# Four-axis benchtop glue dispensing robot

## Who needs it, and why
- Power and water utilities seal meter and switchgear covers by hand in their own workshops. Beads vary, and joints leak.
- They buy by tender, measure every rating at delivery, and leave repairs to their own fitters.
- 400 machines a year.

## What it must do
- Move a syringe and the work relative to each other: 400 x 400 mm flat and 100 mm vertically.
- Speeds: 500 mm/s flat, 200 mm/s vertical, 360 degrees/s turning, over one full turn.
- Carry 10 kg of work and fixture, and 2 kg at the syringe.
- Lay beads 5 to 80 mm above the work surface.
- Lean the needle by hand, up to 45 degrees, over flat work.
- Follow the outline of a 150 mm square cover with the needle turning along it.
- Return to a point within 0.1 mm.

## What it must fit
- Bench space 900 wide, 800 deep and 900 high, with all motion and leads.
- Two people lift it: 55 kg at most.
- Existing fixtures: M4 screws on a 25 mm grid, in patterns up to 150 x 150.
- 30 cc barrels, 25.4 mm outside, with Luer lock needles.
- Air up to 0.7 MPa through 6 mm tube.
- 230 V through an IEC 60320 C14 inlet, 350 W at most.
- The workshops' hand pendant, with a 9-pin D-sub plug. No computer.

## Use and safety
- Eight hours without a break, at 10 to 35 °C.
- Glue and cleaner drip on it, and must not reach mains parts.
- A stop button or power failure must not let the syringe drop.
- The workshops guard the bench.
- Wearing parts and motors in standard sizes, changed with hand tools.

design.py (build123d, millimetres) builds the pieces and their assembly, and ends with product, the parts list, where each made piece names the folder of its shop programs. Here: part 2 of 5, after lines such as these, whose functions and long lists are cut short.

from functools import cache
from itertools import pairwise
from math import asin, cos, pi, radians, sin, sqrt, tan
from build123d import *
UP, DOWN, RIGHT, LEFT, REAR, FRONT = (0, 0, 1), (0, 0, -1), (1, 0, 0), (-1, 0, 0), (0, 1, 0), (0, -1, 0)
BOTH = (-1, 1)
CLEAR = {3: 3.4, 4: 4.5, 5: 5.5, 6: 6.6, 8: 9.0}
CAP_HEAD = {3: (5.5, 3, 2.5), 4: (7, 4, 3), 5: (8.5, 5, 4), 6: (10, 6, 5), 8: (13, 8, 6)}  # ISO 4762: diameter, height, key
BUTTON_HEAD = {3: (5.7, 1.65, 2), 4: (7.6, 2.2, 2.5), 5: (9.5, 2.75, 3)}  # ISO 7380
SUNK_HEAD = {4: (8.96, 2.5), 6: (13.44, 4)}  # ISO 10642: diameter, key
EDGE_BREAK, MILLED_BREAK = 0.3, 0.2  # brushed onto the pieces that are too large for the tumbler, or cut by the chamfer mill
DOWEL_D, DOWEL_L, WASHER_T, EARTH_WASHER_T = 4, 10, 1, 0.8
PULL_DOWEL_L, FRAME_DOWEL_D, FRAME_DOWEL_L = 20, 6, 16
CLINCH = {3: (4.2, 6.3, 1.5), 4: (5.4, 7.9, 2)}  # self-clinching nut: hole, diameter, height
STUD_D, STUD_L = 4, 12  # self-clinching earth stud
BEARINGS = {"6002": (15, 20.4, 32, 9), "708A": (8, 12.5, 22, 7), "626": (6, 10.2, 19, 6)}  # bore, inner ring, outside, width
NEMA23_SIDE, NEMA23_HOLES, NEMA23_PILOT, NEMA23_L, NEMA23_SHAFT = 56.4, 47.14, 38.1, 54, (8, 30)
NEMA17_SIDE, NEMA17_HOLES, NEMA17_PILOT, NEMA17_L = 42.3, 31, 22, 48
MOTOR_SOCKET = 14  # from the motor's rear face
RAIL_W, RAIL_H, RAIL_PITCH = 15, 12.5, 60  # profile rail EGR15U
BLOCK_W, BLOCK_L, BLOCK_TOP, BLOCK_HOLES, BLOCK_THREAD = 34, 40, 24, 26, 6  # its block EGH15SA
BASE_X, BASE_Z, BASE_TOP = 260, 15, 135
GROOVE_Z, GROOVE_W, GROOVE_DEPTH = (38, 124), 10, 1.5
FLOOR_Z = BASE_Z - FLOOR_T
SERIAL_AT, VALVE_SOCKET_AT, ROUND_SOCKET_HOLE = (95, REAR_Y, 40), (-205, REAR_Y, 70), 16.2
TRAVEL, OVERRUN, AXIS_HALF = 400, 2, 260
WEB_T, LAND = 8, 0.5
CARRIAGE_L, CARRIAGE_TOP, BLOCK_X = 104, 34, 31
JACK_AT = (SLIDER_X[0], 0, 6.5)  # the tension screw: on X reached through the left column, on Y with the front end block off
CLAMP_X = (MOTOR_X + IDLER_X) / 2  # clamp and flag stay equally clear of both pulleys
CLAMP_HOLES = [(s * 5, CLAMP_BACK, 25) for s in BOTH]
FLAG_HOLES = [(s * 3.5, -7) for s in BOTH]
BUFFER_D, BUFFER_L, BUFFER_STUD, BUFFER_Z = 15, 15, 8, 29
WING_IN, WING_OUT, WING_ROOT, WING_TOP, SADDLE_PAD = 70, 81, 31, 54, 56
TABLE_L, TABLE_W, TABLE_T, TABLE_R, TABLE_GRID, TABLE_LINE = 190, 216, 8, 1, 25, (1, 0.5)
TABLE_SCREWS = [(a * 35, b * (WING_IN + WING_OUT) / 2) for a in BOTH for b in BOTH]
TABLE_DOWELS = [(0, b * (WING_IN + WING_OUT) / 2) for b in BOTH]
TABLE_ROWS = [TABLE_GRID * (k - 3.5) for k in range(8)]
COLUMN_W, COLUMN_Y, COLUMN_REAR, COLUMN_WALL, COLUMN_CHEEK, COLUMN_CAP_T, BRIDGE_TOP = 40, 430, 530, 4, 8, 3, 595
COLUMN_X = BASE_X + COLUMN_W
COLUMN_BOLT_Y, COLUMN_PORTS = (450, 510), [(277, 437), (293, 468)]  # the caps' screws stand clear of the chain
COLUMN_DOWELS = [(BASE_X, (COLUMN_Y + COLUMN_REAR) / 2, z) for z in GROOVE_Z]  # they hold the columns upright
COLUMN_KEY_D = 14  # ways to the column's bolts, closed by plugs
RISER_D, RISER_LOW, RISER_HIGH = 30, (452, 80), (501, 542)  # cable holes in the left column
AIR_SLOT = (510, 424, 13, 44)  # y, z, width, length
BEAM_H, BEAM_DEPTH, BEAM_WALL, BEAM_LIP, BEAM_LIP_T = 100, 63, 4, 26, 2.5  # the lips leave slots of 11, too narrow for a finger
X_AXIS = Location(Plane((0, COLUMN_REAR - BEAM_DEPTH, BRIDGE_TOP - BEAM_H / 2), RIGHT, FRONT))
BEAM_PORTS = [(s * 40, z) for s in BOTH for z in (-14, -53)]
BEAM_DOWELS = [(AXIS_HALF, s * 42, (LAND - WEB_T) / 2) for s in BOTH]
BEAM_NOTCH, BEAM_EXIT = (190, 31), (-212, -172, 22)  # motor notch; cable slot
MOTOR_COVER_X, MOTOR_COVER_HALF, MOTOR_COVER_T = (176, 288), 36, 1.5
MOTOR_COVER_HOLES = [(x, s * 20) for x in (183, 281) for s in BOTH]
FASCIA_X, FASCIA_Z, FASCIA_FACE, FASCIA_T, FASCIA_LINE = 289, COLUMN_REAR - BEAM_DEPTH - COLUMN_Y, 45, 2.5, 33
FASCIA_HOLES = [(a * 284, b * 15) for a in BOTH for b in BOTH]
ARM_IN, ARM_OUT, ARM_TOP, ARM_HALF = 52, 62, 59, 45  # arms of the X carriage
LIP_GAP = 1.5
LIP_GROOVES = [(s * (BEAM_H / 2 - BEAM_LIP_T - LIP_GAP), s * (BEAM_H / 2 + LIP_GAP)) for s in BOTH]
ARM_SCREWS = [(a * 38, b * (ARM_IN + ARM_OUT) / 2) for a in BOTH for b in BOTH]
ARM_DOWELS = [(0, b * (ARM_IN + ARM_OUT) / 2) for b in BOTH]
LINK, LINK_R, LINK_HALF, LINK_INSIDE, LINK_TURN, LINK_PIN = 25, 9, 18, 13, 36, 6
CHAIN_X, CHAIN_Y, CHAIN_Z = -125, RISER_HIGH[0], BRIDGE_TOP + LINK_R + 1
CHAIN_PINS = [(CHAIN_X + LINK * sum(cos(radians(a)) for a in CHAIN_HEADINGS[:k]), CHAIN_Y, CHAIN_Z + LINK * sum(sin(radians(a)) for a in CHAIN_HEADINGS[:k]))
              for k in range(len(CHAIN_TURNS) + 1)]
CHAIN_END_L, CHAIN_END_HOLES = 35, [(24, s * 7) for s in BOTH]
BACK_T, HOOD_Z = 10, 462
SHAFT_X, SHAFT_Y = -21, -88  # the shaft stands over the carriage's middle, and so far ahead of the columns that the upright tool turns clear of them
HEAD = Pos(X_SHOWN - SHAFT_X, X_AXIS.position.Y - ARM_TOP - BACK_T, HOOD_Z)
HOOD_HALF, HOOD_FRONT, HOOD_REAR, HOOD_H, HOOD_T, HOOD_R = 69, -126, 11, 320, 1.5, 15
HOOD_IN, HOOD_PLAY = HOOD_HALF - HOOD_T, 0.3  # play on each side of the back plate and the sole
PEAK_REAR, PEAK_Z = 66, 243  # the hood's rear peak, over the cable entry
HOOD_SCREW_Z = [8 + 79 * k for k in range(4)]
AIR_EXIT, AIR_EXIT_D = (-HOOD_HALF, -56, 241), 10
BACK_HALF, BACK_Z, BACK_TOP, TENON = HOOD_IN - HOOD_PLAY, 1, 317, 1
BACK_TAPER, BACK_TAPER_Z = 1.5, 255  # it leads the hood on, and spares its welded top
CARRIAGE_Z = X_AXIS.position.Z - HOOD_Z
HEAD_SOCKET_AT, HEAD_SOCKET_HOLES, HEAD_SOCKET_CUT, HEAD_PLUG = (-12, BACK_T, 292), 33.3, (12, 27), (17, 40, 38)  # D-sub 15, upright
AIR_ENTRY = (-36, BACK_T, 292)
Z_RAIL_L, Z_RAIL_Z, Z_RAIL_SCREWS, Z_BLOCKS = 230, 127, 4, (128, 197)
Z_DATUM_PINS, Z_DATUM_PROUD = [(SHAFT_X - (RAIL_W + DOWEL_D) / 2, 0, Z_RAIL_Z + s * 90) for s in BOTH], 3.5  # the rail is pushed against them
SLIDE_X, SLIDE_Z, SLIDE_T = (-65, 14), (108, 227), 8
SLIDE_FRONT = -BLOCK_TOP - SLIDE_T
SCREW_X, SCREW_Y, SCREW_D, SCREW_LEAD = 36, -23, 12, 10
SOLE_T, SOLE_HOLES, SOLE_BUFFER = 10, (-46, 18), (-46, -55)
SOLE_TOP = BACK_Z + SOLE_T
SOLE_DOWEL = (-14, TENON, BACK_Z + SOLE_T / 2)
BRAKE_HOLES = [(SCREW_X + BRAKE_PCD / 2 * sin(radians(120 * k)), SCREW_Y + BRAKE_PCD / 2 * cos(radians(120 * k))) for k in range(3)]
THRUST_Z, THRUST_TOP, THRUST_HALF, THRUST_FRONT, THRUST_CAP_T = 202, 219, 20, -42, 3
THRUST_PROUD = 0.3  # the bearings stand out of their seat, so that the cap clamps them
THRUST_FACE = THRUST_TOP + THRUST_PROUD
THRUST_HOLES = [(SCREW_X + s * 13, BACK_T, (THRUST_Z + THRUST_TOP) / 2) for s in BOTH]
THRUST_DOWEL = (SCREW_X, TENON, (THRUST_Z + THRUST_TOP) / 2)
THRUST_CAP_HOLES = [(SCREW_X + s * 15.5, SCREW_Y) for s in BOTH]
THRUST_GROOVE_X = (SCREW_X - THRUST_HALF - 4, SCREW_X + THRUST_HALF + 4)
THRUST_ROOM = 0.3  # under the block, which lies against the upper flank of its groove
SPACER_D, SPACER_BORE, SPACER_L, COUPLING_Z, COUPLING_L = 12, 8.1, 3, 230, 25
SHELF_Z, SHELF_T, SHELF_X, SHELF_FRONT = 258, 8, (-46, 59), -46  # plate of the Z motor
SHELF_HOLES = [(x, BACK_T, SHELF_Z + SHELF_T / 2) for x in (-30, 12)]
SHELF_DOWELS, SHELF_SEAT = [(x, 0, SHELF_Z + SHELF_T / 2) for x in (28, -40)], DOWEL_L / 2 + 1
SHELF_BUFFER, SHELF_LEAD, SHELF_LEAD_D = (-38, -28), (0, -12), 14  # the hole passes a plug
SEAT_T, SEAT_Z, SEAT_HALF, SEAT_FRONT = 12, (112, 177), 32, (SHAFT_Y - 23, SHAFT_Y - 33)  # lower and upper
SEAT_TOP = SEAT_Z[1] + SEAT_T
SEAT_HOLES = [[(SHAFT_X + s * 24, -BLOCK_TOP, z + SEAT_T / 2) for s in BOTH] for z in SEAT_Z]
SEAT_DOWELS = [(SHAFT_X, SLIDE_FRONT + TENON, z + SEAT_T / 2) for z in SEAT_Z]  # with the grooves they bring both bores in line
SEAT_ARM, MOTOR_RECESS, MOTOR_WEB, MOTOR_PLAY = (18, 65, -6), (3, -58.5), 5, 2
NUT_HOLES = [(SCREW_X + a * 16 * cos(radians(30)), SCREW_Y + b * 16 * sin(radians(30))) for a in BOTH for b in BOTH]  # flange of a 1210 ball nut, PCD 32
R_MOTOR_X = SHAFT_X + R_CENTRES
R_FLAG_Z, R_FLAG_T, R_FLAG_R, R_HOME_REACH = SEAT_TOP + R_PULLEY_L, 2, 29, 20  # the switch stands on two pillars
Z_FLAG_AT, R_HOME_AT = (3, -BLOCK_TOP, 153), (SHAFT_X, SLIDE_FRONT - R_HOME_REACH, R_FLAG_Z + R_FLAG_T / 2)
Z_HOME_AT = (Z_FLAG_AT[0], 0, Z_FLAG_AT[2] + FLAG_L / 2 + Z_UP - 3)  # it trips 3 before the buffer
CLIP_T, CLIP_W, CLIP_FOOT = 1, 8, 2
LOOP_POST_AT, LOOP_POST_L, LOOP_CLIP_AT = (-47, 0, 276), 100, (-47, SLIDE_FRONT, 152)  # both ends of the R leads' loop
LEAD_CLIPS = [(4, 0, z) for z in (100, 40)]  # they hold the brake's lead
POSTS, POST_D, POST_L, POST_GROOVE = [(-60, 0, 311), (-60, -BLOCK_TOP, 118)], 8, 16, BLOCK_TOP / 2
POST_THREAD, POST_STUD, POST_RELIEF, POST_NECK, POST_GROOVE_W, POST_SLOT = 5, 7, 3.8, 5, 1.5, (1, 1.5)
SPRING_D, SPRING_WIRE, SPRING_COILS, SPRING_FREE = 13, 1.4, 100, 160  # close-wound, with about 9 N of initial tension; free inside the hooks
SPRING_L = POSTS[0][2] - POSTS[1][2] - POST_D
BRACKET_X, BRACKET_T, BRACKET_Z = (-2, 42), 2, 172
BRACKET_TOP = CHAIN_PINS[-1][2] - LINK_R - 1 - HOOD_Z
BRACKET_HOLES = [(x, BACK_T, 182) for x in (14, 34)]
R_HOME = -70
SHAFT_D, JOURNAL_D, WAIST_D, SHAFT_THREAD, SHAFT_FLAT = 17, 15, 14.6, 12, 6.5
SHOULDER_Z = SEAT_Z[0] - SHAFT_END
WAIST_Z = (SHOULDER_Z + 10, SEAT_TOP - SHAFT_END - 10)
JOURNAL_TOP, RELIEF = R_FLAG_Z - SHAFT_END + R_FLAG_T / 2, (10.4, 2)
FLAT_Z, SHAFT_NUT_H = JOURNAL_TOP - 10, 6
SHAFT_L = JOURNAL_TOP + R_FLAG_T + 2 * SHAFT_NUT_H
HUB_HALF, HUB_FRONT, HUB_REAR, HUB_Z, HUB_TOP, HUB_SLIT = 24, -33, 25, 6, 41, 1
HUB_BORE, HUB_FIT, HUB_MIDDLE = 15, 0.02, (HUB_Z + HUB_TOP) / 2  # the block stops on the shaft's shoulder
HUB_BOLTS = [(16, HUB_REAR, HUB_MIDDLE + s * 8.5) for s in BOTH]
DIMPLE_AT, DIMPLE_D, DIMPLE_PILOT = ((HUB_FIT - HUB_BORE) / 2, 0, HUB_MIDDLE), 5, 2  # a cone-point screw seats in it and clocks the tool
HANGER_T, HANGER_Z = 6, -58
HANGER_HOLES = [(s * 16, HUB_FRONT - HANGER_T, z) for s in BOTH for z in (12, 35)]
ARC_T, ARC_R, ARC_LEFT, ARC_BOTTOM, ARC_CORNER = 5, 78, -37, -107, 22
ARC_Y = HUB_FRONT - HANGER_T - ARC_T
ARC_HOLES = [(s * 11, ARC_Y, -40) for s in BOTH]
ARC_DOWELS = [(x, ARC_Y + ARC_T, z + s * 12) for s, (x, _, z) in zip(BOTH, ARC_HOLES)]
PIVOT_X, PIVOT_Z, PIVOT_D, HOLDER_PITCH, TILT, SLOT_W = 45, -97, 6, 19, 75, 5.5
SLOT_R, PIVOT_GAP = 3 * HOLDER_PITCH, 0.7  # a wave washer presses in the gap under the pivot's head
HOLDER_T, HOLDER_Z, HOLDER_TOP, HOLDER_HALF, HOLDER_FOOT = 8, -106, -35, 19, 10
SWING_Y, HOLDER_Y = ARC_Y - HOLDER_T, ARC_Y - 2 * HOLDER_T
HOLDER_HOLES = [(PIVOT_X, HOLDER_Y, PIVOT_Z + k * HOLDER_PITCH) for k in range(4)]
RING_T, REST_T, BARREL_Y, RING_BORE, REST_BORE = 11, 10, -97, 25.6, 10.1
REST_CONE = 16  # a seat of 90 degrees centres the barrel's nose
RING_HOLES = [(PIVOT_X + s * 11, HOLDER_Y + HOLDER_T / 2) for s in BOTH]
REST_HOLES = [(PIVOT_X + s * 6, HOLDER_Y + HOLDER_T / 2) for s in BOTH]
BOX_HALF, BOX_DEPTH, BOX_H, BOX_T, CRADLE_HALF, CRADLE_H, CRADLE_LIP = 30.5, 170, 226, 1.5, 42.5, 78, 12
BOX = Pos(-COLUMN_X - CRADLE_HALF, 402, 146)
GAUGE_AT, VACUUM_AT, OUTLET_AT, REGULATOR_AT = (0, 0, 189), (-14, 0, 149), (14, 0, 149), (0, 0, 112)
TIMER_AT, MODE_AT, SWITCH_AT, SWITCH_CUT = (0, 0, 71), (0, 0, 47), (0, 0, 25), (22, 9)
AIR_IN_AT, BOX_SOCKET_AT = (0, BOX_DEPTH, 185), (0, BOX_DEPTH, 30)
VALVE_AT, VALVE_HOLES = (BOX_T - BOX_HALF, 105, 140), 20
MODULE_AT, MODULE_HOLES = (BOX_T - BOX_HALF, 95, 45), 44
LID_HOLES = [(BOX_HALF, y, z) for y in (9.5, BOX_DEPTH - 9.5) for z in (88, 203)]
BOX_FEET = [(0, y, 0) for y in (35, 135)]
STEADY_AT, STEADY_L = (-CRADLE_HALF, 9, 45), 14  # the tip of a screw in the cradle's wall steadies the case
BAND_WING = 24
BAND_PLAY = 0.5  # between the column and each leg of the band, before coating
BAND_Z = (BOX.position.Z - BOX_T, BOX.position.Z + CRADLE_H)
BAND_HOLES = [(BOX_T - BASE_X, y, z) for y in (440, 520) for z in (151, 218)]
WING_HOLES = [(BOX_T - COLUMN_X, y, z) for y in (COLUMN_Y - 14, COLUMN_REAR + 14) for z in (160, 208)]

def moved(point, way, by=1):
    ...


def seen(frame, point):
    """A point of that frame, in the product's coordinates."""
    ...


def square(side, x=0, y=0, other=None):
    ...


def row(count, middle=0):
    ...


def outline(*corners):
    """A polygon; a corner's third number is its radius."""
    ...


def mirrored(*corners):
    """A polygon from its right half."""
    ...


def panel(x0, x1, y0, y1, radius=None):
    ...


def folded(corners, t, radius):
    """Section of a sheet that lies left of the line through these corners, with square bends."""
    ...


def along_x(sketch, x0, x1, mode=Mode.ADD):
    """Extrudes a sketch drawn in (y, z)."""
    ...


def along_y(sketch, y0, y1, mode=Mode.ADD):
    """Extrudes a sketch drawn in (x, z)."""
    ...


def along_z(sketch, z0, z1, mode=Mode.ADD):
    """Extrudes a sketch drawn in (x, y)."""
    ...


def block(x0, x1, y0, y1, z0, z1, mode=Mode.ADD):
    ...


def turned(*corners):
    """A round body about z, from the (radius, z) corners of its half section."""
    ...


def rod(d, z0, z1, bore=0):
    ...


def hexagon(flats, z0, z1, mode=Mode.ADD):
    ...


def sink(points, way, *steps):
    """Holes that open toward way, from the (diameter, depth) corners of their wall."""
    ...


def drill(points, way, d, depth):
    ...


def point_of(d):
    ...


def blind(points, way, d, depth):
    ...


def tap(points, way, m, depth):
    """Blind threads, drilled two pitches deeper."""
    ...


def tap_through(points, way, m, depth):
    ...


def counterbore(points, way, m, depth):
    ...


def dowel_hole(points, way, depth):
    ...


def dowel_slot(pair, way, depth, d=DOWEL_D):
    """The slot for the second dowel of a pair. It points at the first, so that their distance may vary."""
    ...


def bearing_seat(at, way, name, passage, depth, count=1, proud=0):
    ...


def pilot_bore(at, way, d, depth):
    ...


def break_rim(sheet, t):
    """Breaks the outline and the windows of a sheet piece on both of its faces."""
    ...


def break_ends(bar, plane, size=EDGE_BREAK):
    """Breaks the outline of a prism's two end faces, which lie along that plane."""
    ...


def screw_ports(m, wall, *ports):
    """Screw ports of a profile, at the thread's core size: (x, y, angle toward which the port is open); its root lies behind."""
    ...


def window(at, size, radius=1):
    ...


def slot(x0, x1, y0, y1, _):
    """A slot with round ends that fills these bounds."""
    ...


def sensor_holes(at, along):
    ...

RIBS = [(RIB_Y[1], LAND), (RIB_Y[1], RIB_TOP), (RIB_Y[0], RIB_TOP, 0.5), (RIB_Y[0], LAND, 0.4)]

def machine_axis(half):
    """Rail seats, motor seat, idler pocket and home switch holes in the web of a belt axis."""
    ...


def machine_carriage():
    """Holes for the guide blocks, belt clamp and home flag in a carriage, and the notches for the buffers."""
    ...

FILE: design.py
def make_saddle():
    with BuildPart() as saddle:
        along_x(mirrored((WING_OUT, BLOCK_TOP), (WING_OUT, WING_TOP), (WING_IN, WING_TOP), (WING_IN, WING_ROOT), (SADDLE_PAD, WING_ROOT),
                         (SADDLE_PAD, CARRIAGE_TOP)),
                -CARRIAGE_L / 2, CARRIAGE_L / 2)
        machine_carriage()
        tap([(x, y, WING_TOP) for x, y in TABLE_SCREWS], UP, 5, 11)
        dowel_hole([(x, y, WING_TOP) for x, y in TABLE_DOWELS], UP, DOWEL_L / 2 + 1)
    return saddle.part


TABLE_SEATS = [(x, y, WING_TOP + TABLE_T) for x, y in TABLE_DOWELS]


def make_table():
    top = WING_TOP + TABLE_T
    with BuildPart() as table:
        along_z(panel(-TABLE_L / 2, TABLE_L / 2, -TABLE_W / 2, TABLE_W / 2, TABLE_R), WING_TOP, top)
        break_ends(table.part, Plane.XY, MILLED_BREAK)
        for y in TABLE_ROWS:
            along_x(outline((y - TABLE_LINE[0] / 2, top), (y, top - TABLE_LINE[1]), (y + TABLE_LINE[0] / 2, top)), -TABLE_L / 2, TABLE_L / 2, Mode.SUBTRACT)
        tap_through([(TABLE_GRID * k, y, top) for k in range(-3, 4) for y in TABLE_ROWS], UP, 4, TABLE_T)
        counterbore([(x, y, top) for x, y in TABLE_SCREWS], UP, 5, TABLE_T)
        drill(TABLE_SEATS[:1], UP, DOWEL_D, TABLE_T)
        dowel_slot(TABLE_SEATS, UP, TABLE_T)
    return table.part


# ================================================================ bridge
BEAM_BOLTS = [seen(X_AXIS, (BASE_X + COLUMN_CHEEK, y, z)) for y, z in BEAM_PORTS]
COLUMN_BOLTS = [Vector(BASE_X + COLUMN_CHEEK, y, z) for y in COLUMN_BOLT_Y for z in GROOVE_Z]
COLUMN_HEAD_DOWELS = [seen(X_AXIS, p) for p in reversed(BEAM_DOWELS)]
COLUMN_SEATS = [(COLUMN_DOWELS, FRAME_DOWEL_D), (COLUMN_HEAD_DOWELS, DOWEL_D)]  # the reamed holes set the heights, the slots the angles
COLUMN_Z = (BASE_Z + COLUMN_CAP_T, BRIDGE_TOP - COLUMN_CAP_T)


def column_outline():
    return outline((BASE_X, COLUMN_Y, 2), (COLUMN_X, COLUMN_Y, 6), (COLUMN_X, COLUMN_REAR, 6), (BASE_X, COLUMN_REAR, 2))


def column_section():
    with BuildSketch() as section:
        add(column_outline())
        add(panel(BASE_X + COLUMN_CHEEK, COLUMN_X - COLUMN_WALL, COLUMN_Y + COLUMN_WALL, COLUMN_REAR - COLUMN_WALL, 1), mode=Mode.SUBTRACT)
        with Locations(*[(BASE_X, y) for y in COLUMN_BOLT_Y]):
            Rectangle(2, GROOVE_W + 1, mode=Mode.SUBTRACT)
        screw_ports(4, 2.5, *[(*port, angle) for port, angle in zip(COLUMN_PORTS, (90, 180))])
    return section.sketch


@cache
def plain_column():
    with BuildPart() as column:
        along_z(column_section(), *COLUMN_Z)
        break_ends(column.part, Plane.XY)
        for z, way in zip(COLUMN_Z, (DOWN, UP)):
            tap_through([(x, y, z) for x, y in COLUMN_PORTS], way, 4, 9)
        for bolts, m, key in ((COLUMN_BOLTS, 8, COLUMN_KEY_D), (BEAM_BOLTS, 6, 10.5)):
            drill(bolts, RIGHT, CLEAR[m], COLUMN_CHEEK)
            drill([(COLUMN_X, p.Y, p.Z) for p in bolts], RIGHT, key, COLUMN_WALL + 1)
        tap_through([seen(X_AXIS, (x, y, FASCIA_Z)) for x, y in FASCIA_HOLES if x > 0], FRONT, 3, COLUMN_WALL)
        tap_through([seen(X_AXIS, (BASE_X, 0, BUFFER_Z))], LEFT, 4, COLUMN_CHEEK)
        for pair, d in COLUMN_SEATS:
            drill(pair[:1], LEFT, d, COLUMN_CHEEK)
            dowel_slot(pair, LEFT, COLUMN_CHEEK, d)
    return column.part


def make_column_right():
    with BuildPart() as column:
        add(plain_column())
        tap_through([seen(X_AXIS, (x, y, -BEAM_DEPTH)) for x, y in MOTOR_COVER_HOLES if x > BASE_X], REAR, 3, COLUMN_WALL)
    return column.part


AIR_SLOT_CUT = (AIR_SLOT[0] - AIR_SLOT[2] / 2, AIR_SLOT[0] + AIR_SLOT[2] / 2, AIR_SLOT[1] - AIR_SLOT[3] / 2, AIR_SLOT[1] + AIR_SLOT[3] / 2, AIR_SLOT[2] / 2)


def make_column_left():
    with BuildPart() as column:
        mirror(plain_column(), Plane.YZ)
        drill([(-BASE_X, *RISER_LOW), (-BASE_X, *RISER_HIGH)], RIGHT, RISER_D, COLUMN_CHEEK)
        along_x(slot(*AIR_SLOT_CUT), -COLUMN_X, COLUMN_WALL - COLUMN_X, Mode.SUBTRACT)
        tap_through([(-BASE_X, y, z) for _, y, z in BAND_HOLES], RIGHT, 4, COLUMN_CHEEK)
        drill([seen(X_AXIS, (-BASE_X, *JACK_AT[1:]))], RIGHT, CLEAR[4], COLUMN_W)  # for the key to the tension screw
    return column.part


def make_column_cap():
    with BuildPart() as cap:
        along_z(column_outline(), 0, COLUMN_CAP_T)
        drill([(x, y, COLUMN_CAP_T) for x, y in COLUMN_PORTS], UP, CLEAR[4], COLUMN_CAP_T)
    return cap.part


def beam_section():
    half = BEAM_H / 2
    with BuildSketch() as section:
        add(outside := mirrored((half, -BEAM_DEPTH, 2), (half, BEAM_LIP, 1), (half - BEAM_LIP_T, BEAM_LIP, 1), (half - BEAM_LIP_T, LAND, 1), *RIBS))
        add(panel(BEAM_WALL - half, half - BEAM_WALL, BEAM_WALL - BEAM_DEPTH, -WEB_T, 2), mode=Mode.SUBTRACT)
        screw_ports(6, 3.8, *[(*port, angle) for port, angle in zip(BEAM_PORTS, (-45, 45, -135, 135))])
        add(outside, mode=Mode.INTERSECT)
    return section.sketch


CHAIN_FOOT_HOLES = [(CHAIN_X - x, CHAIN_Y + y, BRIDGE_TOP) for x, y in CHAIN_END_HOLES]
CHAIN_DEPTH = X_AXIS.position.Y - CHAIN_Y
BEAM_NOTCH_CUT = (BEAM_NOTCH[0], AXIS_HALF + 12, -BEAM_NOTCH[1], BEAM_NOTCH[1], 6)
BEAM_EXIT_CUT = (*BEAM_EXIT[:2], CHAIN_DEPTH - BEAM_EXIT[2] / 2, CHAIN_DEPTH + BEAM_EXIT[2] / 2, 6)
KEY_NOTCHES = [(CLAMP_X + x - 2.5, CLAMP_X + x + 2.5, z - 2.5, BEAM_LIP + 6, 2.5) for x, _, z in CLAMP_HOLES]  # to the belt clamp, with the head in the middle


def make_beam():
    with BuildPart() as beam:
        along_x(beam_section(), -AXIS_HALF, AXIS_HALF)
        break_ends(beam.part, Plane.YZ)
        machine_axis(AXIS_HALF)
        for s in BOTH:
            tap_through([(s * AXIS_HALF, y, z) for y, z in BEAM_PORTS], (s, 0, 0), 6, 19)
            blind([(s * x, y, z) for x, y, z in BEAM_DOWELS], (s, 0, 0), DOWEL_D, DOWEL_L / 2 + 2)
        along_z(panel(*BEAM_NOTCH_CUT), -BEAM_DEPTH, BEAM_WALL - BEAM_DEPTH, Mode.SUBTRACT)
        along_y(panel(*BEAM_EXIT_CUT), BEAM_H / 2 - BEAM_WALL, BEAM_H / 2, Mode.SUBTRACT)
        for notch in KEY_NOTCHES:
            along_y(slot(*notch), BEAM_H / 2 - BEAM_LIP_T, BEAM_H / 2, Mode.SUBTRACT)
        tap_through([seen(X_AXIS.inverse(), p) for p in CHAIN_FOOT_HOLES], REAR, 4, BEAM_WALL)
        tap_through([(x, y, -BEAM_DEPTH) for x, y in MOTOR_COVER_HOLES if x < AXIS_HALF], DOWN, 3, BEAM_WALL)
    return beam.part


def fascia_section():
    half, back, rib = BEAM_H / 2, FASCIA_FACE - FASCIA_T, FASCIA_HOLES[-1][1]
    return mirrored((FASCIA_LINE - 0.6, FASCIA_FACE), (FASCIA_LINE, FASCIA_FACE - 0.5), (FASCIA_LINE + 0.6, FASCIA_FACE), (half, FASCIA_FACE, 2),
                    (half, FASCIA_Z, 0.5),
                    (half - FASCIA_T, FASCIA_Z, 0.5), (half - FASCIA_T, back, 1), (rib + 3.5, back, 1), (rib + 3.5, FASCIA_Z, 0.5),
                    (rib - 3.5, FASCIA_Z, 0.5), (rib - 3.5, back, 1))


def make_beam_cover():
    with BuildPart() as cover:
        along_x(fascia_section(), -FASCIA_X, FASCIA_X)
        break_ends(cover.part, Plane.YZ)
        drill([(x, y, FASCIA_FACE) for x, y in FASCIA_HOLES], UP, CLEAR[3], FASCIA_FACE - FASCIA_Z)
    return cover.part


def make_motor_cover():
    with BuildPart() as cover:
        along_z(panel(*MOTOR_COVER_X, -MOTOR_COVER_HALF, MOTOR_COVER_HALF, 4), -BEAM_DEPTH - MOTOR_COVER_T, -BEAM_DEPTH)
        drill([(x, y, -BEAM_DEPTH) for x, y in MOTOR_COVER_HOLES], UP, CLEAR[3], MOTOR_COVER_T)
    return cover.part


def make_x_carriage():
    with BuildPart() as carriage:
        along_x(mirrored((ARM_OUT, BLOCK_TOP), (ARM_OUT, ARM_TOP), (ARM_IN, ARM_TOP), (ARM_IN, CARRIAGE_TOP)), -CARRIAGE_L / 2, CARRIAGE_L / 2)
        for s in BOTH:
            block(s * ARM_HALF, s * CARRIAGE_L / 2, -ARM_OUT, ARM_OUT, CARRIAGE_TOP, ARM_TOP, Mode.SUBTRACT)
        machine_carriage()
        for y0, y1 in LIP_GROOVES:
            block(-CARRIAGE_L / 2, CARRIAGE_L / 2, y0, y1, BLOCK_TOP, BEAM_LIP + LIP_GAP, Mode.SUBTRACT)
        drill([(x, y, ARM_TOP) for x, y in ARM_SCREWS], UP, CLEAR[5], ARM_TOP - BLOCK_TOP)
        dowel_hole([(x, y, ARM_TOP) for x, y in ARM_DOWELS], UP, DOWEL_L / 2 + 1)
    return carriage.part


# ================================================================ head
Z_RAIL_HOLES = [(SHAFT_X, 0, z) for z in row(Z_RAIL_SCREWS, Z_RAIL_Z)]
Z_BLOCK_SCREWS = [(SHAFT_X + s * BLOCK_HOLES / 2, SLIDE_FRONT, z) for z in Z_BLOCKS for s in BOTH]
Z_FLAG_SCREWS = [(Z_FLAG_AT[0] - y, -BLOCK_TOP, Z_FLAG_AT[2] + x) for x, y in FLAG_HOLES]
SOLE_SCREWS = [(x, BACK_T, BACK_Z + SOLE_T / 2) for x in SOLE_HOLES]
CHAIN_HEAD_HOLES = [seen(HEAD.inverse(), (CHAIN_PINS[-1][0] - x, CHAIN_Y + y, BRACKET_TOP + HOOD_Z)) for x, y in CHAIN_END_HOLES]
THRUST_GROOVE = (*THRUST_GROOVE_X, THRUST_Z - THRUST_ROOM, THRUST_TOP, 3.5)
SEAT_GROOVES = [(z, z + SEAT_T + 0.05) for z in SEAT_Z]
HEAD_SOCKET_SCREWS = [moved(HEAD_SOCKET_AT, UP, s * HEAD_SOCKET_HOLES / 2) for s in BOTH]
ARM_SEATS = [(SHAFT_X + x, 0, CARRIAGE_Z + y) for x, y in ARM_DOWELS]
BACK_DOWELS = [ARM_SEATS[0], *Z_DATUM_PINS, SOLE_DOWEL, THRUST_DOWEL, *SHELF_DOWELS]
R_HOME_PILLARS = sensor_holes(moved(R_HOME_AT, REAR, R_HOME_REACH), RIGHT)


def make_back_plate():
    with BuildPart() as plate:
        along_y(mirrored((BACK_HALF, BACK_Z), (BACK_HALF, BACK_TAPER_Z), (BACK_HALF - BACK_TAPER, BACK_TOP)), 0, BACK_T)
        block(-BACK_HALF, BACK_HALF, 0, TENON, BACK_Z, SOLE_TOP, Mode.SUBTRACT)
        along_y(panel(*THRUST_GROOVE), 0, TENON, Mode.SUBTRACT)
        along_y(window(HEAD_SOCKET_AT, HEAD_SOCKET_CUT, 3.5), 0, BACK_T, Mode.SUBTRACT)
        drill([AIR_ENTRY], REAR, AIR_EXIT_D, BACK_T)
        tap_through(Z_RAIL_HOLES + [LOOP_POST_AT] + [(x, 0, z) for x, _, z in BRACKET_HOLES], FRONT, 4, BACK_T)
        tap_through([POSTS[0]], FRONT, POST_THREAD, BACK_T)
        tap_through(sensor_holes(Z_HOME_AT, UP) + LEAD_CLIPS + [(x, 0, z) for x, _, z in HEAD_SOCKET_SCREWS], FRONT, 3, BACK_T)
        tap_through([(SHAFT_X + x, 0, CARRIAGE_Z + y) for x, y in ARM_SCREWS], FRONT, 5, BACK_T)
        drill([(x, 0, z) for x, _, z in BACK_DOWELS], FRONT, DOWEL_D, BACK_T)
        dowel_slot(ARM_SEATS, FRONT, BACK_T)
        drill(SOLE_SCREWS + SHELF_HOLES, REAR, CLEAR[4], BACK_T)
        counterbore(THRUST_HOLES, REAR, 5, BACK_T)
        for s in BOTH:
            tap([(s * BACK_HALF, BACK_T / 2, z) for z in HOOD_SCREW_Z], (s, 0, 0), 5, 10)
    return plate.part


def hood_room(rear, play):
    return mirrored((HOOD_IN - play, HOOD_FRONT + HOOD_T + play, HOOD_R - HOOD_T - play), (HOOD_IN - play, rear))


def make_sole_plate():
    with BuildPart() as sole:
        along_z(hood_room(TENON, HOOD_PLAY), BACK_Z, SOLE_TOP)
        bearing_seat((SCREW_X, SCREW_Y, SOLE_TOP), UP, "626", 16, SOLE_T)
        drill([(SHAFT_X, SHAFT_Y, SOLE_TOP)], UP, SHAFT_D + 2, SOLE_T)
        tap_through([(x, y, SOLE_TOP) for x, y in (SOLE_BUFFER, *BRAKE_HOLES)], UP, 3, SOLE_T)
        tap([(x, TENON, z) for x, _, z in SOLE_SCREWS], REAR, 4, 12.5)
        dowel_hole([SOLE_DOWEL], REAR, DOWEL_L / 2 + 1)
    return sole.part


def thrust_outline(rear):
    return mirrored((THRUST_HALF, THRUST_FRONT, 4), (THRUST_HALF, rear)).moved(Pos(SCREW_X, 0))


def make_thrust_block():
    with BuildPart() as thrust:
        along_z(thrust_outline(TENON), THRUST_Z, THRUST_TOP)
        bearing_seat((SCREW_X, SCREW_Y, THRUST_TOP), UP, "708A", 19, THRUST_TOP - THRUST_Z, count=2, proud=THRUST_PROUD)
        tap([(x, y, THRUST_TOP) for x, y in THRUST_CAP_HOLES], UP, 3, 8)
        tap([(x, TENON, z) for x, _, z in THRUST_HOLES], REAR, 5, 14)
        dowel_hole([THRUST_DOWEL], REAR, DOWEL_L / 2 + 1)
    return thrust.part


def make_thrust_cap():
    top = THRUST_FACE + THRUST_CAP_T
    with BuildPart() as cap:
        along_z(panel(SCREW_X - THRUST_HALF, SCREW_X + THRUST_HALF, SCREW_Y - 15, SCREW_Y + 15, 4), THRUST_FACE, top)
        drill([(SCREW_X, SCREW_Y, top)], UP, 19, THRUST_CAP_T)
        drill([(x, y, top) for x, y in THRUST_CAP_HOLES], UP, CLEAR[3], THRUST_CAP_T)
    return cap.part


def make_spacer():
    with BuildPart() as spacer:
        add(rod(SPACER_D, 0, SPACER_L, SPACER_BORE))
    return spacer.part


def make_motor_shelf():
    top = SHELF_Z + SHELF_T
    with BuildPart() as shelf:
        along_z(outline((SHELF_X[0], SHELF_FRONT, 4), (SHELF_X[1], SHELF_FRONT, 4), (SHELF_X[1], 0), (SHELF_X[0], 0)), SHELF_Z, top)
        pilot_bore((SCREW_X, SCREW_Y, top), UP, NEMA17_PILOT + 0.1, SHELF_T)
        drill([(x, y, top) for x, y in square(NEMA17_HOLES, SCREW_X, SCREW_Y)], UP, CLEAR[3], SHELF_T)
        drill([(*SHELF_LEAD, top)], UP, SHELF_LEAD_D, SHELF_T)
        tap_through([(*SHELF_BUFFER, top)], UP, 3, SHELF_T)
        tap([(x, 0, z) for x, _, z in SHELF_HOLES], REAR, 4, 11.5)
        dowel_hole(SHELF_DOWELS[:1], REAR, SHELF_SEAT)
        dowel_slot(SHELF_DOWELS, REAR, SHELF_SEAT)
    return shelf.part


def make_slide_plate():
    with BuildPart() as slide:
        along_y(panel(*SLIDE_X, *SLIDE_Z, 2), SLIDE_FRONT, -BLOCK_TOP)
        for z0, z1 in SEAT_GROOVES:
            block(*SLIDE_X, SLIDE_FRONT, SLIDE_FRONT + TENON, z0, z1, Mode.SUBTRACT)
        drill(Z_BLOCK_SCREWS, FRONT, CLEAR[4], SLIDE_T)
        drill(SEAT_HOLES[0] + SEAT_HOLES[1], REAR, CLEAR[4], SLIDE_T)
        tap_through([POSTS[1]], REAR, POST_THREAD, SLIDE_T)
        tap_through(Z_FLAG_SCREWS, REAR, 3, SLIDE_T)
        tap_through(R_HOME_PILLARS, FRONT, 3, SLIDE_T)
        tap_through([LOOP_CLIP_AT], FRONT, 4, SLIDE_T)
        drill(SEAT_DOWELS, FRONT, DOWEL_D, SLIDE_T - TENON)
    return slide.part


def make_lower_seat():
    rear = SLIDE_FRONT + TENON
    with BuildPart() as seat:
        along_z(mirrored((SEAT_HALF, SEAT_FRONT[0], 6), (SEAT_HALF, rear)).moved(Pos(SHAFT_X, 0)), SEAT_Z[0], SEAT_Z[0] + SEAT_T)
        bearing_seat((SHAFT_X, SHAFT_Y, SEAT_Z[0]), DOWN, "6002", 28, SEAT_T)
        tap([(x, rear, z) for x, _, z in SEAT_HOLES[0]], REAR, 4, 10.5)
        dowel_hole(SEAT_DOWELS[:1], REAR, DOWEL_L / 2 + 1)
    return seat.part


MOTOR_RECESS_CUT = (MOTOR_RECESS[0], SEAT_ARM[1] + 8, SEAT_FRONT[1] - 8, MOTOR_RECESS[1], 4.5)
MOTOR_SLOTS = [(x - MOTOR_PLAY - r, x + MOTOR_PLAY + r, y - r, y + r, r)  # the motor slides in them to tension its belt
               for x, y, r in [(R_MOTOR_X, SHAFT_Y, NEMA23_PILOT / 2 + 0.1)] + [(x, y, CLEAR[4] / 2) for x, y in square(NEMA23_HOLES, R_MOTOR_X, SHAFT_Y)]]


def make_upper_seat():
    rear, left, (arm, right, arm_rear) = SLIDE_FRONT + TENON, SHAFT_X - SEAT_HALF, SEAT_ARM
    with BuildPart() as seat:
        along_z(outline((left, SEAT_FRONT[1], 6), (right, SEAT_FRONT[1], 10), (right, arm_rear, 4), (arm, arm_rear, 2), (arm, rear, 3.5), (left, rear)),
                SEAT_Z[1], SEAT_TOP)
        bearing_seat((SHAFT_X, SHAFT_Y, SEAT_TOP), UP, "6002", 28, SEAT_T)
        along_z(panel(*MOTOR_RECESS_CUT), SEAT_Z[1], SEAT_TOP - MOTOR_WEB, Mode.SUBTRACT)
        for bounds in MOTOR_SLOTS:
            along_z(slot(*bounds), SEAT_Z[1], SEAT_TOP, Mode.SUBTRACT)
        drill([(SCREW_X, SCREW_Y, SEAT_TOP)], UP, SCREW_D + 2, SEAT_T)
        tap_through([(x, y, SEAT_TOP) for x, y in NUT_HOLES], UP, 4, SEAT_T)
        tap([(x, rear, z) for x, _, z in SEAT_HOLES[1]], REAR, 4, 10.5)
        dowel_hole(SEAT_DOWELS[1:], REAR, DOWEL_L / 2 + 1)
    return seat.part

def make_r_shaft():
    d, j, w, t, h, (relief, wide) = SHAFT_D / 2, JOURNAL_D / 2, WAIST_D / 2, SHAFT_THREAD / 2, (HUB_BORE - HUB_FIT) / 2, RELIEF
    with BuildPart() as shaft:
        add(turned((0, 0), (h - 1, 0), (h, 1), (h, HUB_TOP), (d, HUB_TOP),
                   (d, SHOULDER_Z), (j, SHOULDER_Z), (j, WAIST_Z[0]), (w, WAIST_Z[0] + 1), (w, WAIST_Z[1] - 1), (j, WAIST_Z[1]),
                   (j, JOURNAL_TOP - 0.3), (j - 0.3, JOURNAL_TOP), (relief / 2, JOURNAL_TOP), (relief / 2, JOURNAL_TOP + wide), (t, JOURNAL_TOP + wide),
                   (t, SHAFT_L - 0.8), (t - 0.8, SHAFT_L), (0, SHAFT_L)))
        block(SHAFT_FLAT, SHAFT_D, -d, d, FLAT_Z, SHAFT_L, Mode.SUBTRACT)  # for the pulley's set screw and the flag
        sink([DIMPLE_AT], LEFT, (DIMPLE_D, 0), (DIMPLE_PILOT, (DIMPLE_D - DIMPLE_PILOT) / 2), (DIMPLE_PILOT, 3), (0, 3 + point_of(DIMPLE_PILOT)))
    return shaft.part


def make_r_flag():
    """A half disc: its edge is home, and the switch tells on which side of home the shaft stands."""
    with BuildSketch() as hole:
        Circle(JOURNAL_D / 2 + 0.1)
        add(panel(SHAFT_FLAT + 0.1, JOURNAL_D, -JOURNAL_D, JOURNAL_D), mode=Mode.SUBTRACT)
    with BuildPart() as flag:
        with BuildSketch():
            Circle(R_FLAG_R)
            add(panel(-2 * R_FLAG_R, 0, -2 * R_FLAG_R, 2 * R_FLAG_R).rotate(Axis.Z, -R_HOME), mode=Mode.INTERSECT)
            Circle(12)
            add(hole.sketch, mode=Mode.SUBTRACT)
        extrude(amount=R_FLAG_T)
    return flag.part


def make_spring_post():
    r, m, w = POST_D / 2, POST_THREAD / 2, POST_GROOVE_W
    with BuildPart() as post:
        add(turned((0, -POST_STUD), (m - 0.5, -POST_STUD), (m, 0.5 - POST_STUD), (m, -w), (POST_RELIEF / 2, -w), (POST_RELIEF / 2, 0), (r, 0),
                   (r, POST_GROOVE - w / 2),
                   (POST_NECK / 2, POST_GROOVE - w / 2), (POST_NECK / 2, POST_GROOVE + w / 2), (r, POST_GROOVE + w / 2), (r, POST_L - 0.3),
                   (r - 0.3, POST_L), (0, POST_L)))
        block(-r, r, -POST_SLOT[0] / 2, POST_SLOT[0] / 2, POST_L - POST_SLOT[1], POST_L, Mode.SUBTRACT)
    return post.part


def make_spring():
    with BuildPart() as spring:
        add(rod(SPRING_D, 0, SPRING_L, SPRING_D - 2 * SPRING_WIRE))
    return spring.part


def plain_hood():
    with BuildPart() as hood:
        along_z(folded([(-HOOD_HALF, PEAK_REAR), (-HOOD_HALF, HOOD_FRONT), (HOOD_HALF, HOOD_FRONT), (HOOD_HALF, PEAK_REAR)], HOOD_T,
                       HOOD_R - HOOD_T), 0, HOOD_H)
        along_x(outline((HOOD_FRONT, 0), (HOOD_REAR, 0, 2), (HOOD_REAR, PEAK_Z, 2), (PEAK_REAR, PEAK_Z, 2), (PEAK_REAR, HOOD_H, 2 * HOOD_T),
                        (HOOD_FRONT, HOOD_H)),
                -HOOD_HALF, HOOD_HALF, Mode.INTERSECT)
        for s in BOTH:
            drill([(s * HOOD_HALF, BACK_T / 2, z) for z in HOOD_SCREW_Z], (s, 0, 0), CLEAR[5], HOOD_T)
        drill([AIR_EXIT], LEFT, AIR_EXIT_D, HOOD_T)
    return hood.part


def make_hood():
    with BuildPart() as hood:
        add(plain_hood())
        break_rim(hood.part, HOOD_T)
    return hood.part


def make_hood_top():
    with BuildPart() as top:
        along_x(folded([(PEAK_REAR, PEAK_Z), (PEAK_REAR, HOOD_H), (HOOD_FRONT, HOOD_H)], HOOD_T, HOOD_T), -HOOD_IN, HOOD_IN)
        along_z(hood_room(PEAK_REAR, 0), PEAK_Z, HOOD_H, Mode.INTERSECT)
    return top.part


def make_chain_bracket():
    rear = CHAIN_Y + LINK_HALF - HEAD.position.Y
    with BuildPart() as bracket:
        along_x(folded([(rear, BRACKET_TOP), (BACK_T, BRACKET_TOP), (BACK_T, BRACKET_Z)], BRACKET_T, BRACKET_T), *BRACKET_X)
        drill(BRACKET_HOLES, FRONT, CLEAR[4], BRACKET_T)
        drill(CHAIN_HEAD_HOLES, UP, CLINCH[4][0], BRACKET_T)
    return bracket.part


# ================================================================ tool
def make_clamp_block():
    with BuildPart() as hub:
        block(-HUB_HALF, HUB_HALF, HUB_FRONT - TENON, HUB_REAR, HUB_Z, HUB_TOP)
        pilot_bore((0, 0, HUB_TOP), UP, HUB_BORE, HUB_TOP - HUB_Z)
        block(0, HUB_HALF, -HUB_SLIT / 2, HUB_SLIT / 2, HUB_Z, HUB_TOP, Mode.SUBTRACT)
        counterbore(HUB_BOLTS, REAR, 5, HUB_REAR)
        tap([(x, -HUB_SLIT / 2, z) for x, _, z in HUB_BOLTS], REAR, 5, 12.5)
        tap_through([(-HUB_HALF, 0, HUB_MIDDLE)], LEFT, 6, HUB_HALF)
        tap([(x, HUB_FRONT - TENON, z) for x, _, z in HANGER_HOLES], FRONT, 3, 9.5)
    return hub.part


def make_hanger():
    with BuildPart() as hanger:
        along_y(panel(-HUB_HALF, HUB_HALF, HANGER_Z, HUB_TOP, 1), HUB_FRONT - HANGER_T, HUB_FRONT)
        block(-HUB_HALF, HUB_HALF, HUB_FRONT - TENON, HUB_FRONT, HUB_Z, HUB_TOP, Mode.SUBTRACT)  # the clamp block lies in this rebate
        counterbore(HANGER_HOLES, FRONT, 3, HANGER_T)
        drill(ARC_DOWELS[:1], FRONT, DOWEL_D, HANGER_T)
        dowel_slot(ARC_DOWELS, FRONT, HANGER_T)
        tap_through([(x, HUB_FRONT - HANGER_T, z) for x, _, z in ARC_HOLES], FRONT, 4, HANGER_T)
    return hanger.part


def tilt_slot():
    with BuildSketch() as shape:
        with BuildLine(mode=Mode.PRIVATE) as path:
            CenterArc((PIVOT_X, PIVOT_Z), SLOT_R, 90 - TILT, TILT)
        SlotArc(path.line.edge(), SLOT_W)
    return shape.sketch


def make_arc_plate():
    top, heel = PIVOT_Z + ARC_R, PIVOT_X - HOLDER_FOOT
    with BuildSketch() as shape:
        with Locations((PIVOT_X, PIVOT_Z)):
            Circle(ARC_R)
        add(panel(PIVOT_X, PIVOT_X + 2 * ARC_R, ARC_BOTTOM, top + 1), mode=Mode.INTERSECT)
        fillet(shape.vertices().sort_by(Axis.X)[-1], ARC_CORNER)
        add(outline((PIVOT_X, top), (ARC_LEFT, top, 4), (ARC_LEFT, HANGER_Z, 4), (HUB_HALF, HANGER_Z, 8), (heel, ARC_BOTTOM, 4), (PIVOT_X, ARC_BOTTOM)))
        add(tilt_slot(), mode=Mode.SUBTRACT)
    with BuildPart() as plate:
        along_y(shape.sketch, ARC_Y, ARC_Y + ARC_T)
        drill([(PIVOT_X, ARC_Y, PIVOT_Z)], FRONT, PIVOT_D, ARC_T)
        drill(ARC_HOLES, FRONT, CLEAR[4], ARC_T)
        drill(ARC_DOWELS, REAR, DOWEL_D, ARC_T)
    return plate.part


def tapered(top):
    return mirrored((HOLDER_FOOT, HOLDER_Z), (HOLDER_HALF, HOLDER_TOP - 10), (HOLDER_HALF, top)).moved(Pos(PIVOT_X, 0))


def make_swing_plate():
    with BuildPart() as swing:
        along_y(tapered(HOLDER_TOP + RING_T), SWING_Y, ARC_Y)
        for k, (x, _, z) in enumerate(HOLDER_HOLES):
            tap_through([(x, SWING_Y, z)], FRONT, 4 if k in (1, 2) else 5, HOLDER_T)
    return swing.part


def make_holder_plate():
    with BuildPart() as holder:
        along_y(tapered(HOLDER_TOP), HOLDER_Y, SWING_Y)
        drill(HOLDER_HOLES, FRONT, CLEAR[4], HOLDER_T)
        tap([(x, y, HOLDER_TOP) for x, y in RING_HOLES], UP, 3, 9.5)
        tap([(x, y, HOLDER_Z) for x, y in REST_HOLES], DOWN, 3, 6.5)
    return holder.part


def arm_outline(half, facet):
    return mirrored((half - facet, BARREL_Y - half), (half, BARREL_Y - half + facet), (half, SWING_Y)).moved(Pos(PIVOT_X, 0))


def make_holder_ring():
    top = HOLDER_TOP + RING_T
    with BuildPart() as ring:
        along_z(arm_outline(HOLDER_HALF, 8), HOLDER_TOP, top)
        pilot_bore((PIVOT_X, BARREL_Y, top), UP, RING_BORE, RING_T)
        counterbore([(x, y, top) for x, y in RING_HOLES], UP, 3, RING_T)
        tap_through([(PIVOT_X - HOLDER_HALF, BARREL_Y, top - RING_T / 2)], LEFT, 4, HOLDER_HALF - RING_BORE / 2 + 1)
    return ring.part


def make_holder_rest():
    with BuildPart() as rest:
        along_z(arm_outline(HOLDER_FOOT, 5), HOLDER_Z - REST_T, HOLDER_Z)
        sink([(PIVOT_X, BARREL_Y, HOLDER_Z)], UP, (REST_CONE, 0), (REST_BORE, (REST_CONE - REST_BORE) / 2), (REST_BORE, REST_T))
        counterbore([(x, y, HOLDER_Z - REST_T) for x, y in REST_HOLES], DOWN, 3, REST_T)
    return rest.part


# ================================================================ air controller
VALVE_SCREWS = [moved(VALVE_AT, UP, s * VALVE_HOLES / 2) for s in BOTH]
MODULE_SCREWS = [moved(MODULE_AT, REAR, s * MODULE_HOLES / 2) for s in BOTH]
CRADLE_HOLES = [seen(BOX.inverse(), moved(p, LEFT, BOX_T)) for p in WING_HOLES]
BOX_FRONT_HOLES = [(GAUGE_AT, 41), (VACUUM_AT, 10.2), (OUTLET_AT, 14.2), (REGULATOR_AT, 28.2), (TIMER_AT, 7.2)]


def make_controller_tray():
    left, right, lip, gap = -BOX_HALF, BOX_HALF - BOX_T, 15, BOX_T + 0.2
    with BuildPart() as tray:
        along_z(folded([(right, BOX_DEPTH - lip), (right, BOX_DEPTH), (left, BOX_DEPTH), (left, 0), (right, 0), (right, lip)], BOX_T, BOX_T), gap, BOX_H - gap)
        for z0, z1 in ((0, gap + BOX_T), (BOX_H - gap - BOX_T, BOX_H)):  # room for the lid's bends
            block(right - 3 * BOX_T, right, 0, BOX_DEPTH, z0, z1, Mode.SUBTRACT)
        for at, d in BOX_FRONT_HOLES:
            drill([at], FRONT, d, BOX_T)
        for at in (MODE_AT, SWITCH_AT):
            along_y(window(at, SWITCH_CUT, 0.5), 0, BOX_T, Mode.SUBTRACT)
        drill([AIR_IN_AT], REAR, 14.2, BOX_T)
        drill([BOX_SOCKET_AT], REAR, ROUND_SOCKET_HOLE, BOX_T)
        drill(VALVE_SCREWS + MODULE_SCREWS, RIGHT, CLEAR[3], BOX_T)
        drill([moved(p, LEFT, BOX_T) for p in LID_HOLES], RIGHT, CLINCH[3][0], BOX_T)
    return tray.part


def plain_controller_lid():
    with BuildPart() as lid:
        along_y(folded([(-BOX_HALF, 0), (BOX_HALF, 0), (BOX_HALF, BOX_H), (-BOX_HALF, BOX_H)], BOX_T, BOX_T), 0, BOX_DEPTH)
        block(-BOX_HALF, BOX_HALF - 2 * BOX_T, -4, 0, BOX_H - BOX_T, BOX_H)
        drill(LID_HOLES, RIGHT, CLEAR[3], BOX_T)
        drill(BOX_FEET, DOWN, CLINCH[3][0], BOX_T)
    return lid.part


def make_controller_lid():
    with BuildPart() as lid:
        add(plain_controller_lid())
        break_rim(lid.part, BOX_T)
    return lid.part


def make_cradle():
    front, start, floor, half = -BOX_T - 0.5, BOX_T - 0.5, -BOX_T, CRADLE_HALF
    with BuildPart() as cradle:
        along_y(folded([(-half, CRADLE_H), (-half, floor), (half, floor), (half, CRADLE_H)], BOX_T, BOX_T), start, BOX_DEPTH)
        along_z(folded([(-half, start + 1), (-half, front), (CRADLE_LIP - half, front)], BOX_T, BOX_T), 2, CRADLE_H)
        along_z(folded([(half - CRADLE_LIP, front), (half, front), (half, start + 1)], BOX_T, BOX_T), 2, CRADLE_H)
        along_x(folded([(front, 9), (front, floor), (start + 1, floor)], BOX_T, BOX_T), CRADLE_LIP - half + 0.5, half - CRADLE_LIP - 0.5)
        drill(BOX_FEET, UP, CLEAR[3], BOX_T)
        drill(CRADLE_HOLES, RIGHT, CLINCH[3][0], BOX_T)
        drill([STEADY_AT], LEFT, CLINCH[3][0], BOX_T)
    return cradle.part


def make_column_band():
    out, inner, front, rear = -COLUMN_X, -BASE_X, COLUMN_Y - BAND_PLAY, COLUMN_REAR + BAND_PLAY
    with BuildPart() as band:
        along_z(folded([(out, COLUMN_REAR + BAND_WING), (out, rear), (inner, rear), (inner, front), (out, front),
                        (out, COLUMN_Y - BAND_WING)], BOX_T, BOX_T), *BAND_Z)
        drill(BAND_HOLES, RIGHT, CLEAR[4], BOX_T)
        drill(WING_HOLES, RIGHT, CLEAR[3], BOX_T)
    return band.part


# ================================================================ bought: fasteners and bearings
def shank(m, length):
    return [(0, -length), (0.38 * m, -length), (m / 2, 0.12 * m - length)]


@cache
def cap_screw(m, length):
    d, h, key = CAP_HEAD[m]
    with BuildPart() as screw:
        add(turned(*shank(m, length), (m / 2, 0), (d / 2, 0), (d / 2, 0.9 * h), (d / 2 - 0.1 * h, h), (0, h)))
        hexagon(key, 0.45 * h, h, Mode.SUBTRACT)
    return screw.part


@cache
def button_screw(m, length):
    d, h, key = BUTTON_HEAD[m]
    with BuildPart() as screw:
        add(turned(*shank(m, length), (m / 2, 0), (d / 2, 0), (d / 2, 0.15 * h), (0.44 * d, 0.5 * h), (0.24 * d, h), (0, h)))
        hexagon(key, 0.35 * h, h, Mode.SUBTRACT)
    return screw.part


@cache
def sunk_screw(m, length):
    d, key = SUNK_HEAD[m]
    with BuildPart() as screw:
        add(turned(*shank(m, length), (m / 2, (m - d) / 2), (d / 2, 0), (0, 0)))
        hexagon(key, -0.4 * m, 0, Mode.SUBTRACT)
    return screw.part


@cache
def set_screw(m, length):
    with BuildPart() as screw:
        add(turned(*shank(m, length), (m / 2, 0), (0, 0)))
        hexagon(m / 2, -0.39 * length, 0, Mode.SUBTRACT)
    return screw.part


@cache
def nut(m, flats, height):
    with BuildPart() as body:
        hexagon(flats, 0, height)
        add(turned((m / 2, 0), (flats / 2, 0), (0.6 * flats, height / 5), (0.6 * flats, 0.8 * height), (flats / 2, height), (m / 2, height)),
            mode=Mode.INTERSECT)
    return body.part


def self_locking_nut():
    with BuildPart() as body:
        add(nut(4, 7, 3.2))
        add(turned((2, 3.2), (3.3, 3.2), (2.8, 5), (2, 5)))
    return body.part


def dowel(d=DOWEL_D, length=DOWEL_L):
    r, end = d / 2, d / 10
    return turned((0, 0), (r - end, 0), (r, end), (r, length - end), (r - end, length), (0, length))


CONE_SCREW_L, CONE_TIP = 16, 1.5


def cone_screw():
    with BuildPart() as screw:
        add(turned((0, -CONE_SCREW_L), (CONE_TIP / 2, -CONE_SCREW_L), (3, 3 - CONE_TIP / 2 - CONE_SCREW_L), (3, 0), (0, 0)))
        hexagon(3, -3.5, 0, Mode.SUBTRACT)
    return screw.part


def pillar(m, flats, length):
    with BuildPart() as body:
        hexagon(flats, 0, length)
        add(turned(*shank(m, 2 * m), (m / 2, 0), (0, 0)))
        drill([(0, 0, length)], UP, m, 2 * m)
    return body.part


def p_clip(bore, reach, m):
    """Its screw stands at the origin; the lead runs along y."""
    r = bore / 2 + CLIP_T
    with BuildSketch() as band:
        add(panel(-reach, m + 1, 0, CLIP_FOOT))
        with Locations((-reach, r)):
            Circle(r)
            Circle(bore / 2, mode=Mode.SUBTRACT)
    with BuildPart() as clip:
        along_y(band.sketch, -CLIP_W / 2, CLIP_W / 2)
        drill([(0, 0, CLIP_FOOT)], UP, CLEAR[m], CLIP_FOOT)
    return clip.part


def hole_plug():
    """Its four fingers catch behind the column's wall."""
    r, catch = COLUMN_KEY_D / 2 - 0.1, -COLUMN_WALL - 0.05
    with BuildPart() as cap:
        add(turned((0, 0), (r - 1, 0), (r - 1, catch - 3), (r - 0.4, catch - 3), (r + 0.5, catch), (r, catch), (r, 0), (r + 1.1, 0), (r + 1.1, 0.6),
                   (r - 1, 1.5), (0, 1.5)))
        for x, y in ((r + 1, 1.5), (1.5, r + 1)):
            block(-x, x, -y, y, catch - 3, 0, Mode.SUBTRACT)
    return cap.part


def washer():
    return rod(10, 0, WASHER_T, 5.3)


def clinch_nut(m):
    hole, d, h = CLINCH[m]
    return turned((m / 2, -0.9), (hole / 2, -0.9), (hole / 2, 0), (d / 2, 0), (d / 2, h), (m / 2, h))


def earth_stud():
    return turned((0, 0), (STUD_D / 2, 0), (STUD_D / 2, STUD_L - 0.5), (STUD_D / 2 - 0.5, STUD_L), (0, STUD_L))


def inner_ring(name):
    bore, ring, _, width = BEARINGS[name]
    return rod(ring, 0, width, bore)


def outer_ring(name):
    _, ring, d, width = BEARINGS[name]
    r, shield, race = d / 2, ring / 2 + 0.3, 0.42 * d
    return turned((shield, 0.3), (race, 0.3), (race, 0), (r - 0.3, 0), (r, 0.3), (r, width - 0.3), (r - 0.3, width), (race, width),
                  (race, width - 0.3), (shield, width - 0.3))


def pivot_screw():
    with BuildPart() as screw:
        add(turned(*shank(5, 12), (2.5, -ARC_T), (PIVOT_D / 2 - 0.02, -ARC_T), (PIVOT_D / 2 - 0.02, PIVOT_GAP), (5, PIVOT_GAP), (5, 4.5), (4.5, 5), (0, 5)))
        hexagon(3, 2.5, 5, Mode.SUBTRACT)
    return screw.part


def fluted(d, z0, z1, count):
    with BuildSketch() as grip:
        Circle(d / 2)
        with PolarLocations(d / 2 + d / count / 2, count):
            Circle(d / count, mode=Mode.SUBTRACT)
    along_z(grip.sketch, z0, z1)


def thumb_screw():
    with BuildPart() as screw:
        add(turned(*shank(4, 20), (2, 0), (4, 0), (4, 6), (0, 6)))
        fluted(16, 6, 9.5, 20)
    return screw.part


def buffer(length):
    return turned(*shank(3, 5), (1.5, 0), (4, 0), (3.5, length, 1), (0, length))


def axis_buffer():
    return turned(*shank(4, BUFFER_STUD), (2, 0), (BUFFER_D / 2, 0), (BUFFER_D / 2, BUFFER_L, 1), (0, BUFFER_L))


def foot():
    return turned((0, -FLOOR_Z), (20, -FLOOR_Z, 1), (20, -8, 2), (8, -5), (4, -5), (4, 13), (3.2, 14), (0, 14))


# ================================================================ bought: guides and drives
def rail_section(play=0):
    w = RAIL_W / 2 + play
    return mirrored((w - 0.5, 0), (w, 0.5), (w, 6.5 - play), (w - 1.5, 8 - play), (w - 1.5, 9 + play), (w, 10.5 + play), (w, RAIL_H + play))


def rail(length, screws):
    with BuildPart() as guide:
        along_x(rail_section(), -length / 2, length / 2)
        sink([(x, 0, RAIL_H) for x in row(screws)], UP, (7.5, 0), (7.5, 5.3), (4.5, 5.3), (4.5, RAIL_H))
    return guide.part


def guide_block():
    with BuildPart() as runner:
        block(-11.5, 11.5, -BLOCK_W / 2, BLOCK_W / 2, 4.5, BLOCK_TOP)
        along_x(panel(0.5 - BLOCK_W / 2, BLOCK_W / 2 - 0.5, 4.5, BLOCK_TOP - 1, 1.5), -BLOCK_L / 2, BLOCK_L / 2)
        along_x(rail_section(0.04), -BLOCK_L / 2, BLOCK_L / 2, Mode.SUBTRACT)
        drill([(0, s * BLOCK_HOLES / 2, BLOCK_TOP) for s in BOTH], UP, 4, BLOCK_THREAD)
    return runner.part


def stator_room(core, length, shaft, pilot):
    add(rod(core + 0.6, 12 - length, -12), mode=Mode.SUBTRACT)
    add(rod(shaft + 0.06, 4 - length, pilot), mode=Mode.SUBTRACT)


def motor_socket(side, length):
    block(-side / 2 - 6, 1 - side / 2, -8, 8, MOTOR_SOCKET - length - 5, MOTOR_SOCKET - length + 5)


def stepper_57():
    half, notch = NEMA23_SIDE / 2, 19
    with BuildSketch() as stack:
        Rectangle(NEMA23_SIDE, NEMA23_SIDE)
        with Locations(*square(2 * (notch + 10))):
            RectangleRounded(20, 20, 4.5, mode=Mode.SUBTRACT)
    with BuildPart() as motor:
        along_z(panel(-half, half, -half, half, 4), -5, 0)
        along_z(stack.sketch, -NEMA23_L, -5)
        add(rod(NEMA23_PILOT, 0, 1.6))
        motor_socket(NEMA23_SIDE, NEMA23_L)
        drill([(x, y, 0) for x, y in square(NEMA23_HOLES)], UP, 4.5, 5)
        stator_room(35, NEMA23_L, 8, 1.6)
    return motor.part


def stepper_42():
    half = NEMA17_SIDE / 2
    with BuildPart() as motor:
        for z0, z1, corner in ((-8, 0, 3), (9 - NEMA17_L, -8, 5), (-NEMA17_L, 9 - NEMA17_L, 3)):
            along_z(mirrored((half - corner, -half), (half, corner - half), (half, half - corner), (half - corner, half)), z0, z1)
        add(rod(NEMA17_PILOT, 0, 2))
        motor_socket(NEMA17_SIDE, NEMA17_L)
        drill([(x, y, 0) for x, y in square(NEMA17_HOLES)], UP, 3, 5)
        stator_room(24, NEMA17_L, 5, 2)
    return motor.part


def rotor(core, length, shaft, reach):
    with BuildPart() as body:
        add(rod(shaft, 5 - length, reach))
        add(rod(core, 12.1 - length, -12.1))
        block(shaft / 2 - 0.5, shaft, -shaft, shaft, 3, reach, Mode.SUBTRACT)
    return body.part


def toothed(teeth, pitch, radius, z0, z1):
    with BuildSketch() as rim:
        Circle(radius)
        with PolarLocations(radius - 0.1 * pitch, teeth):
            Circle(0.3 * pitch, mode=Mode.SUBTRACT)
    along_z(rim.sketch, z0, z1)
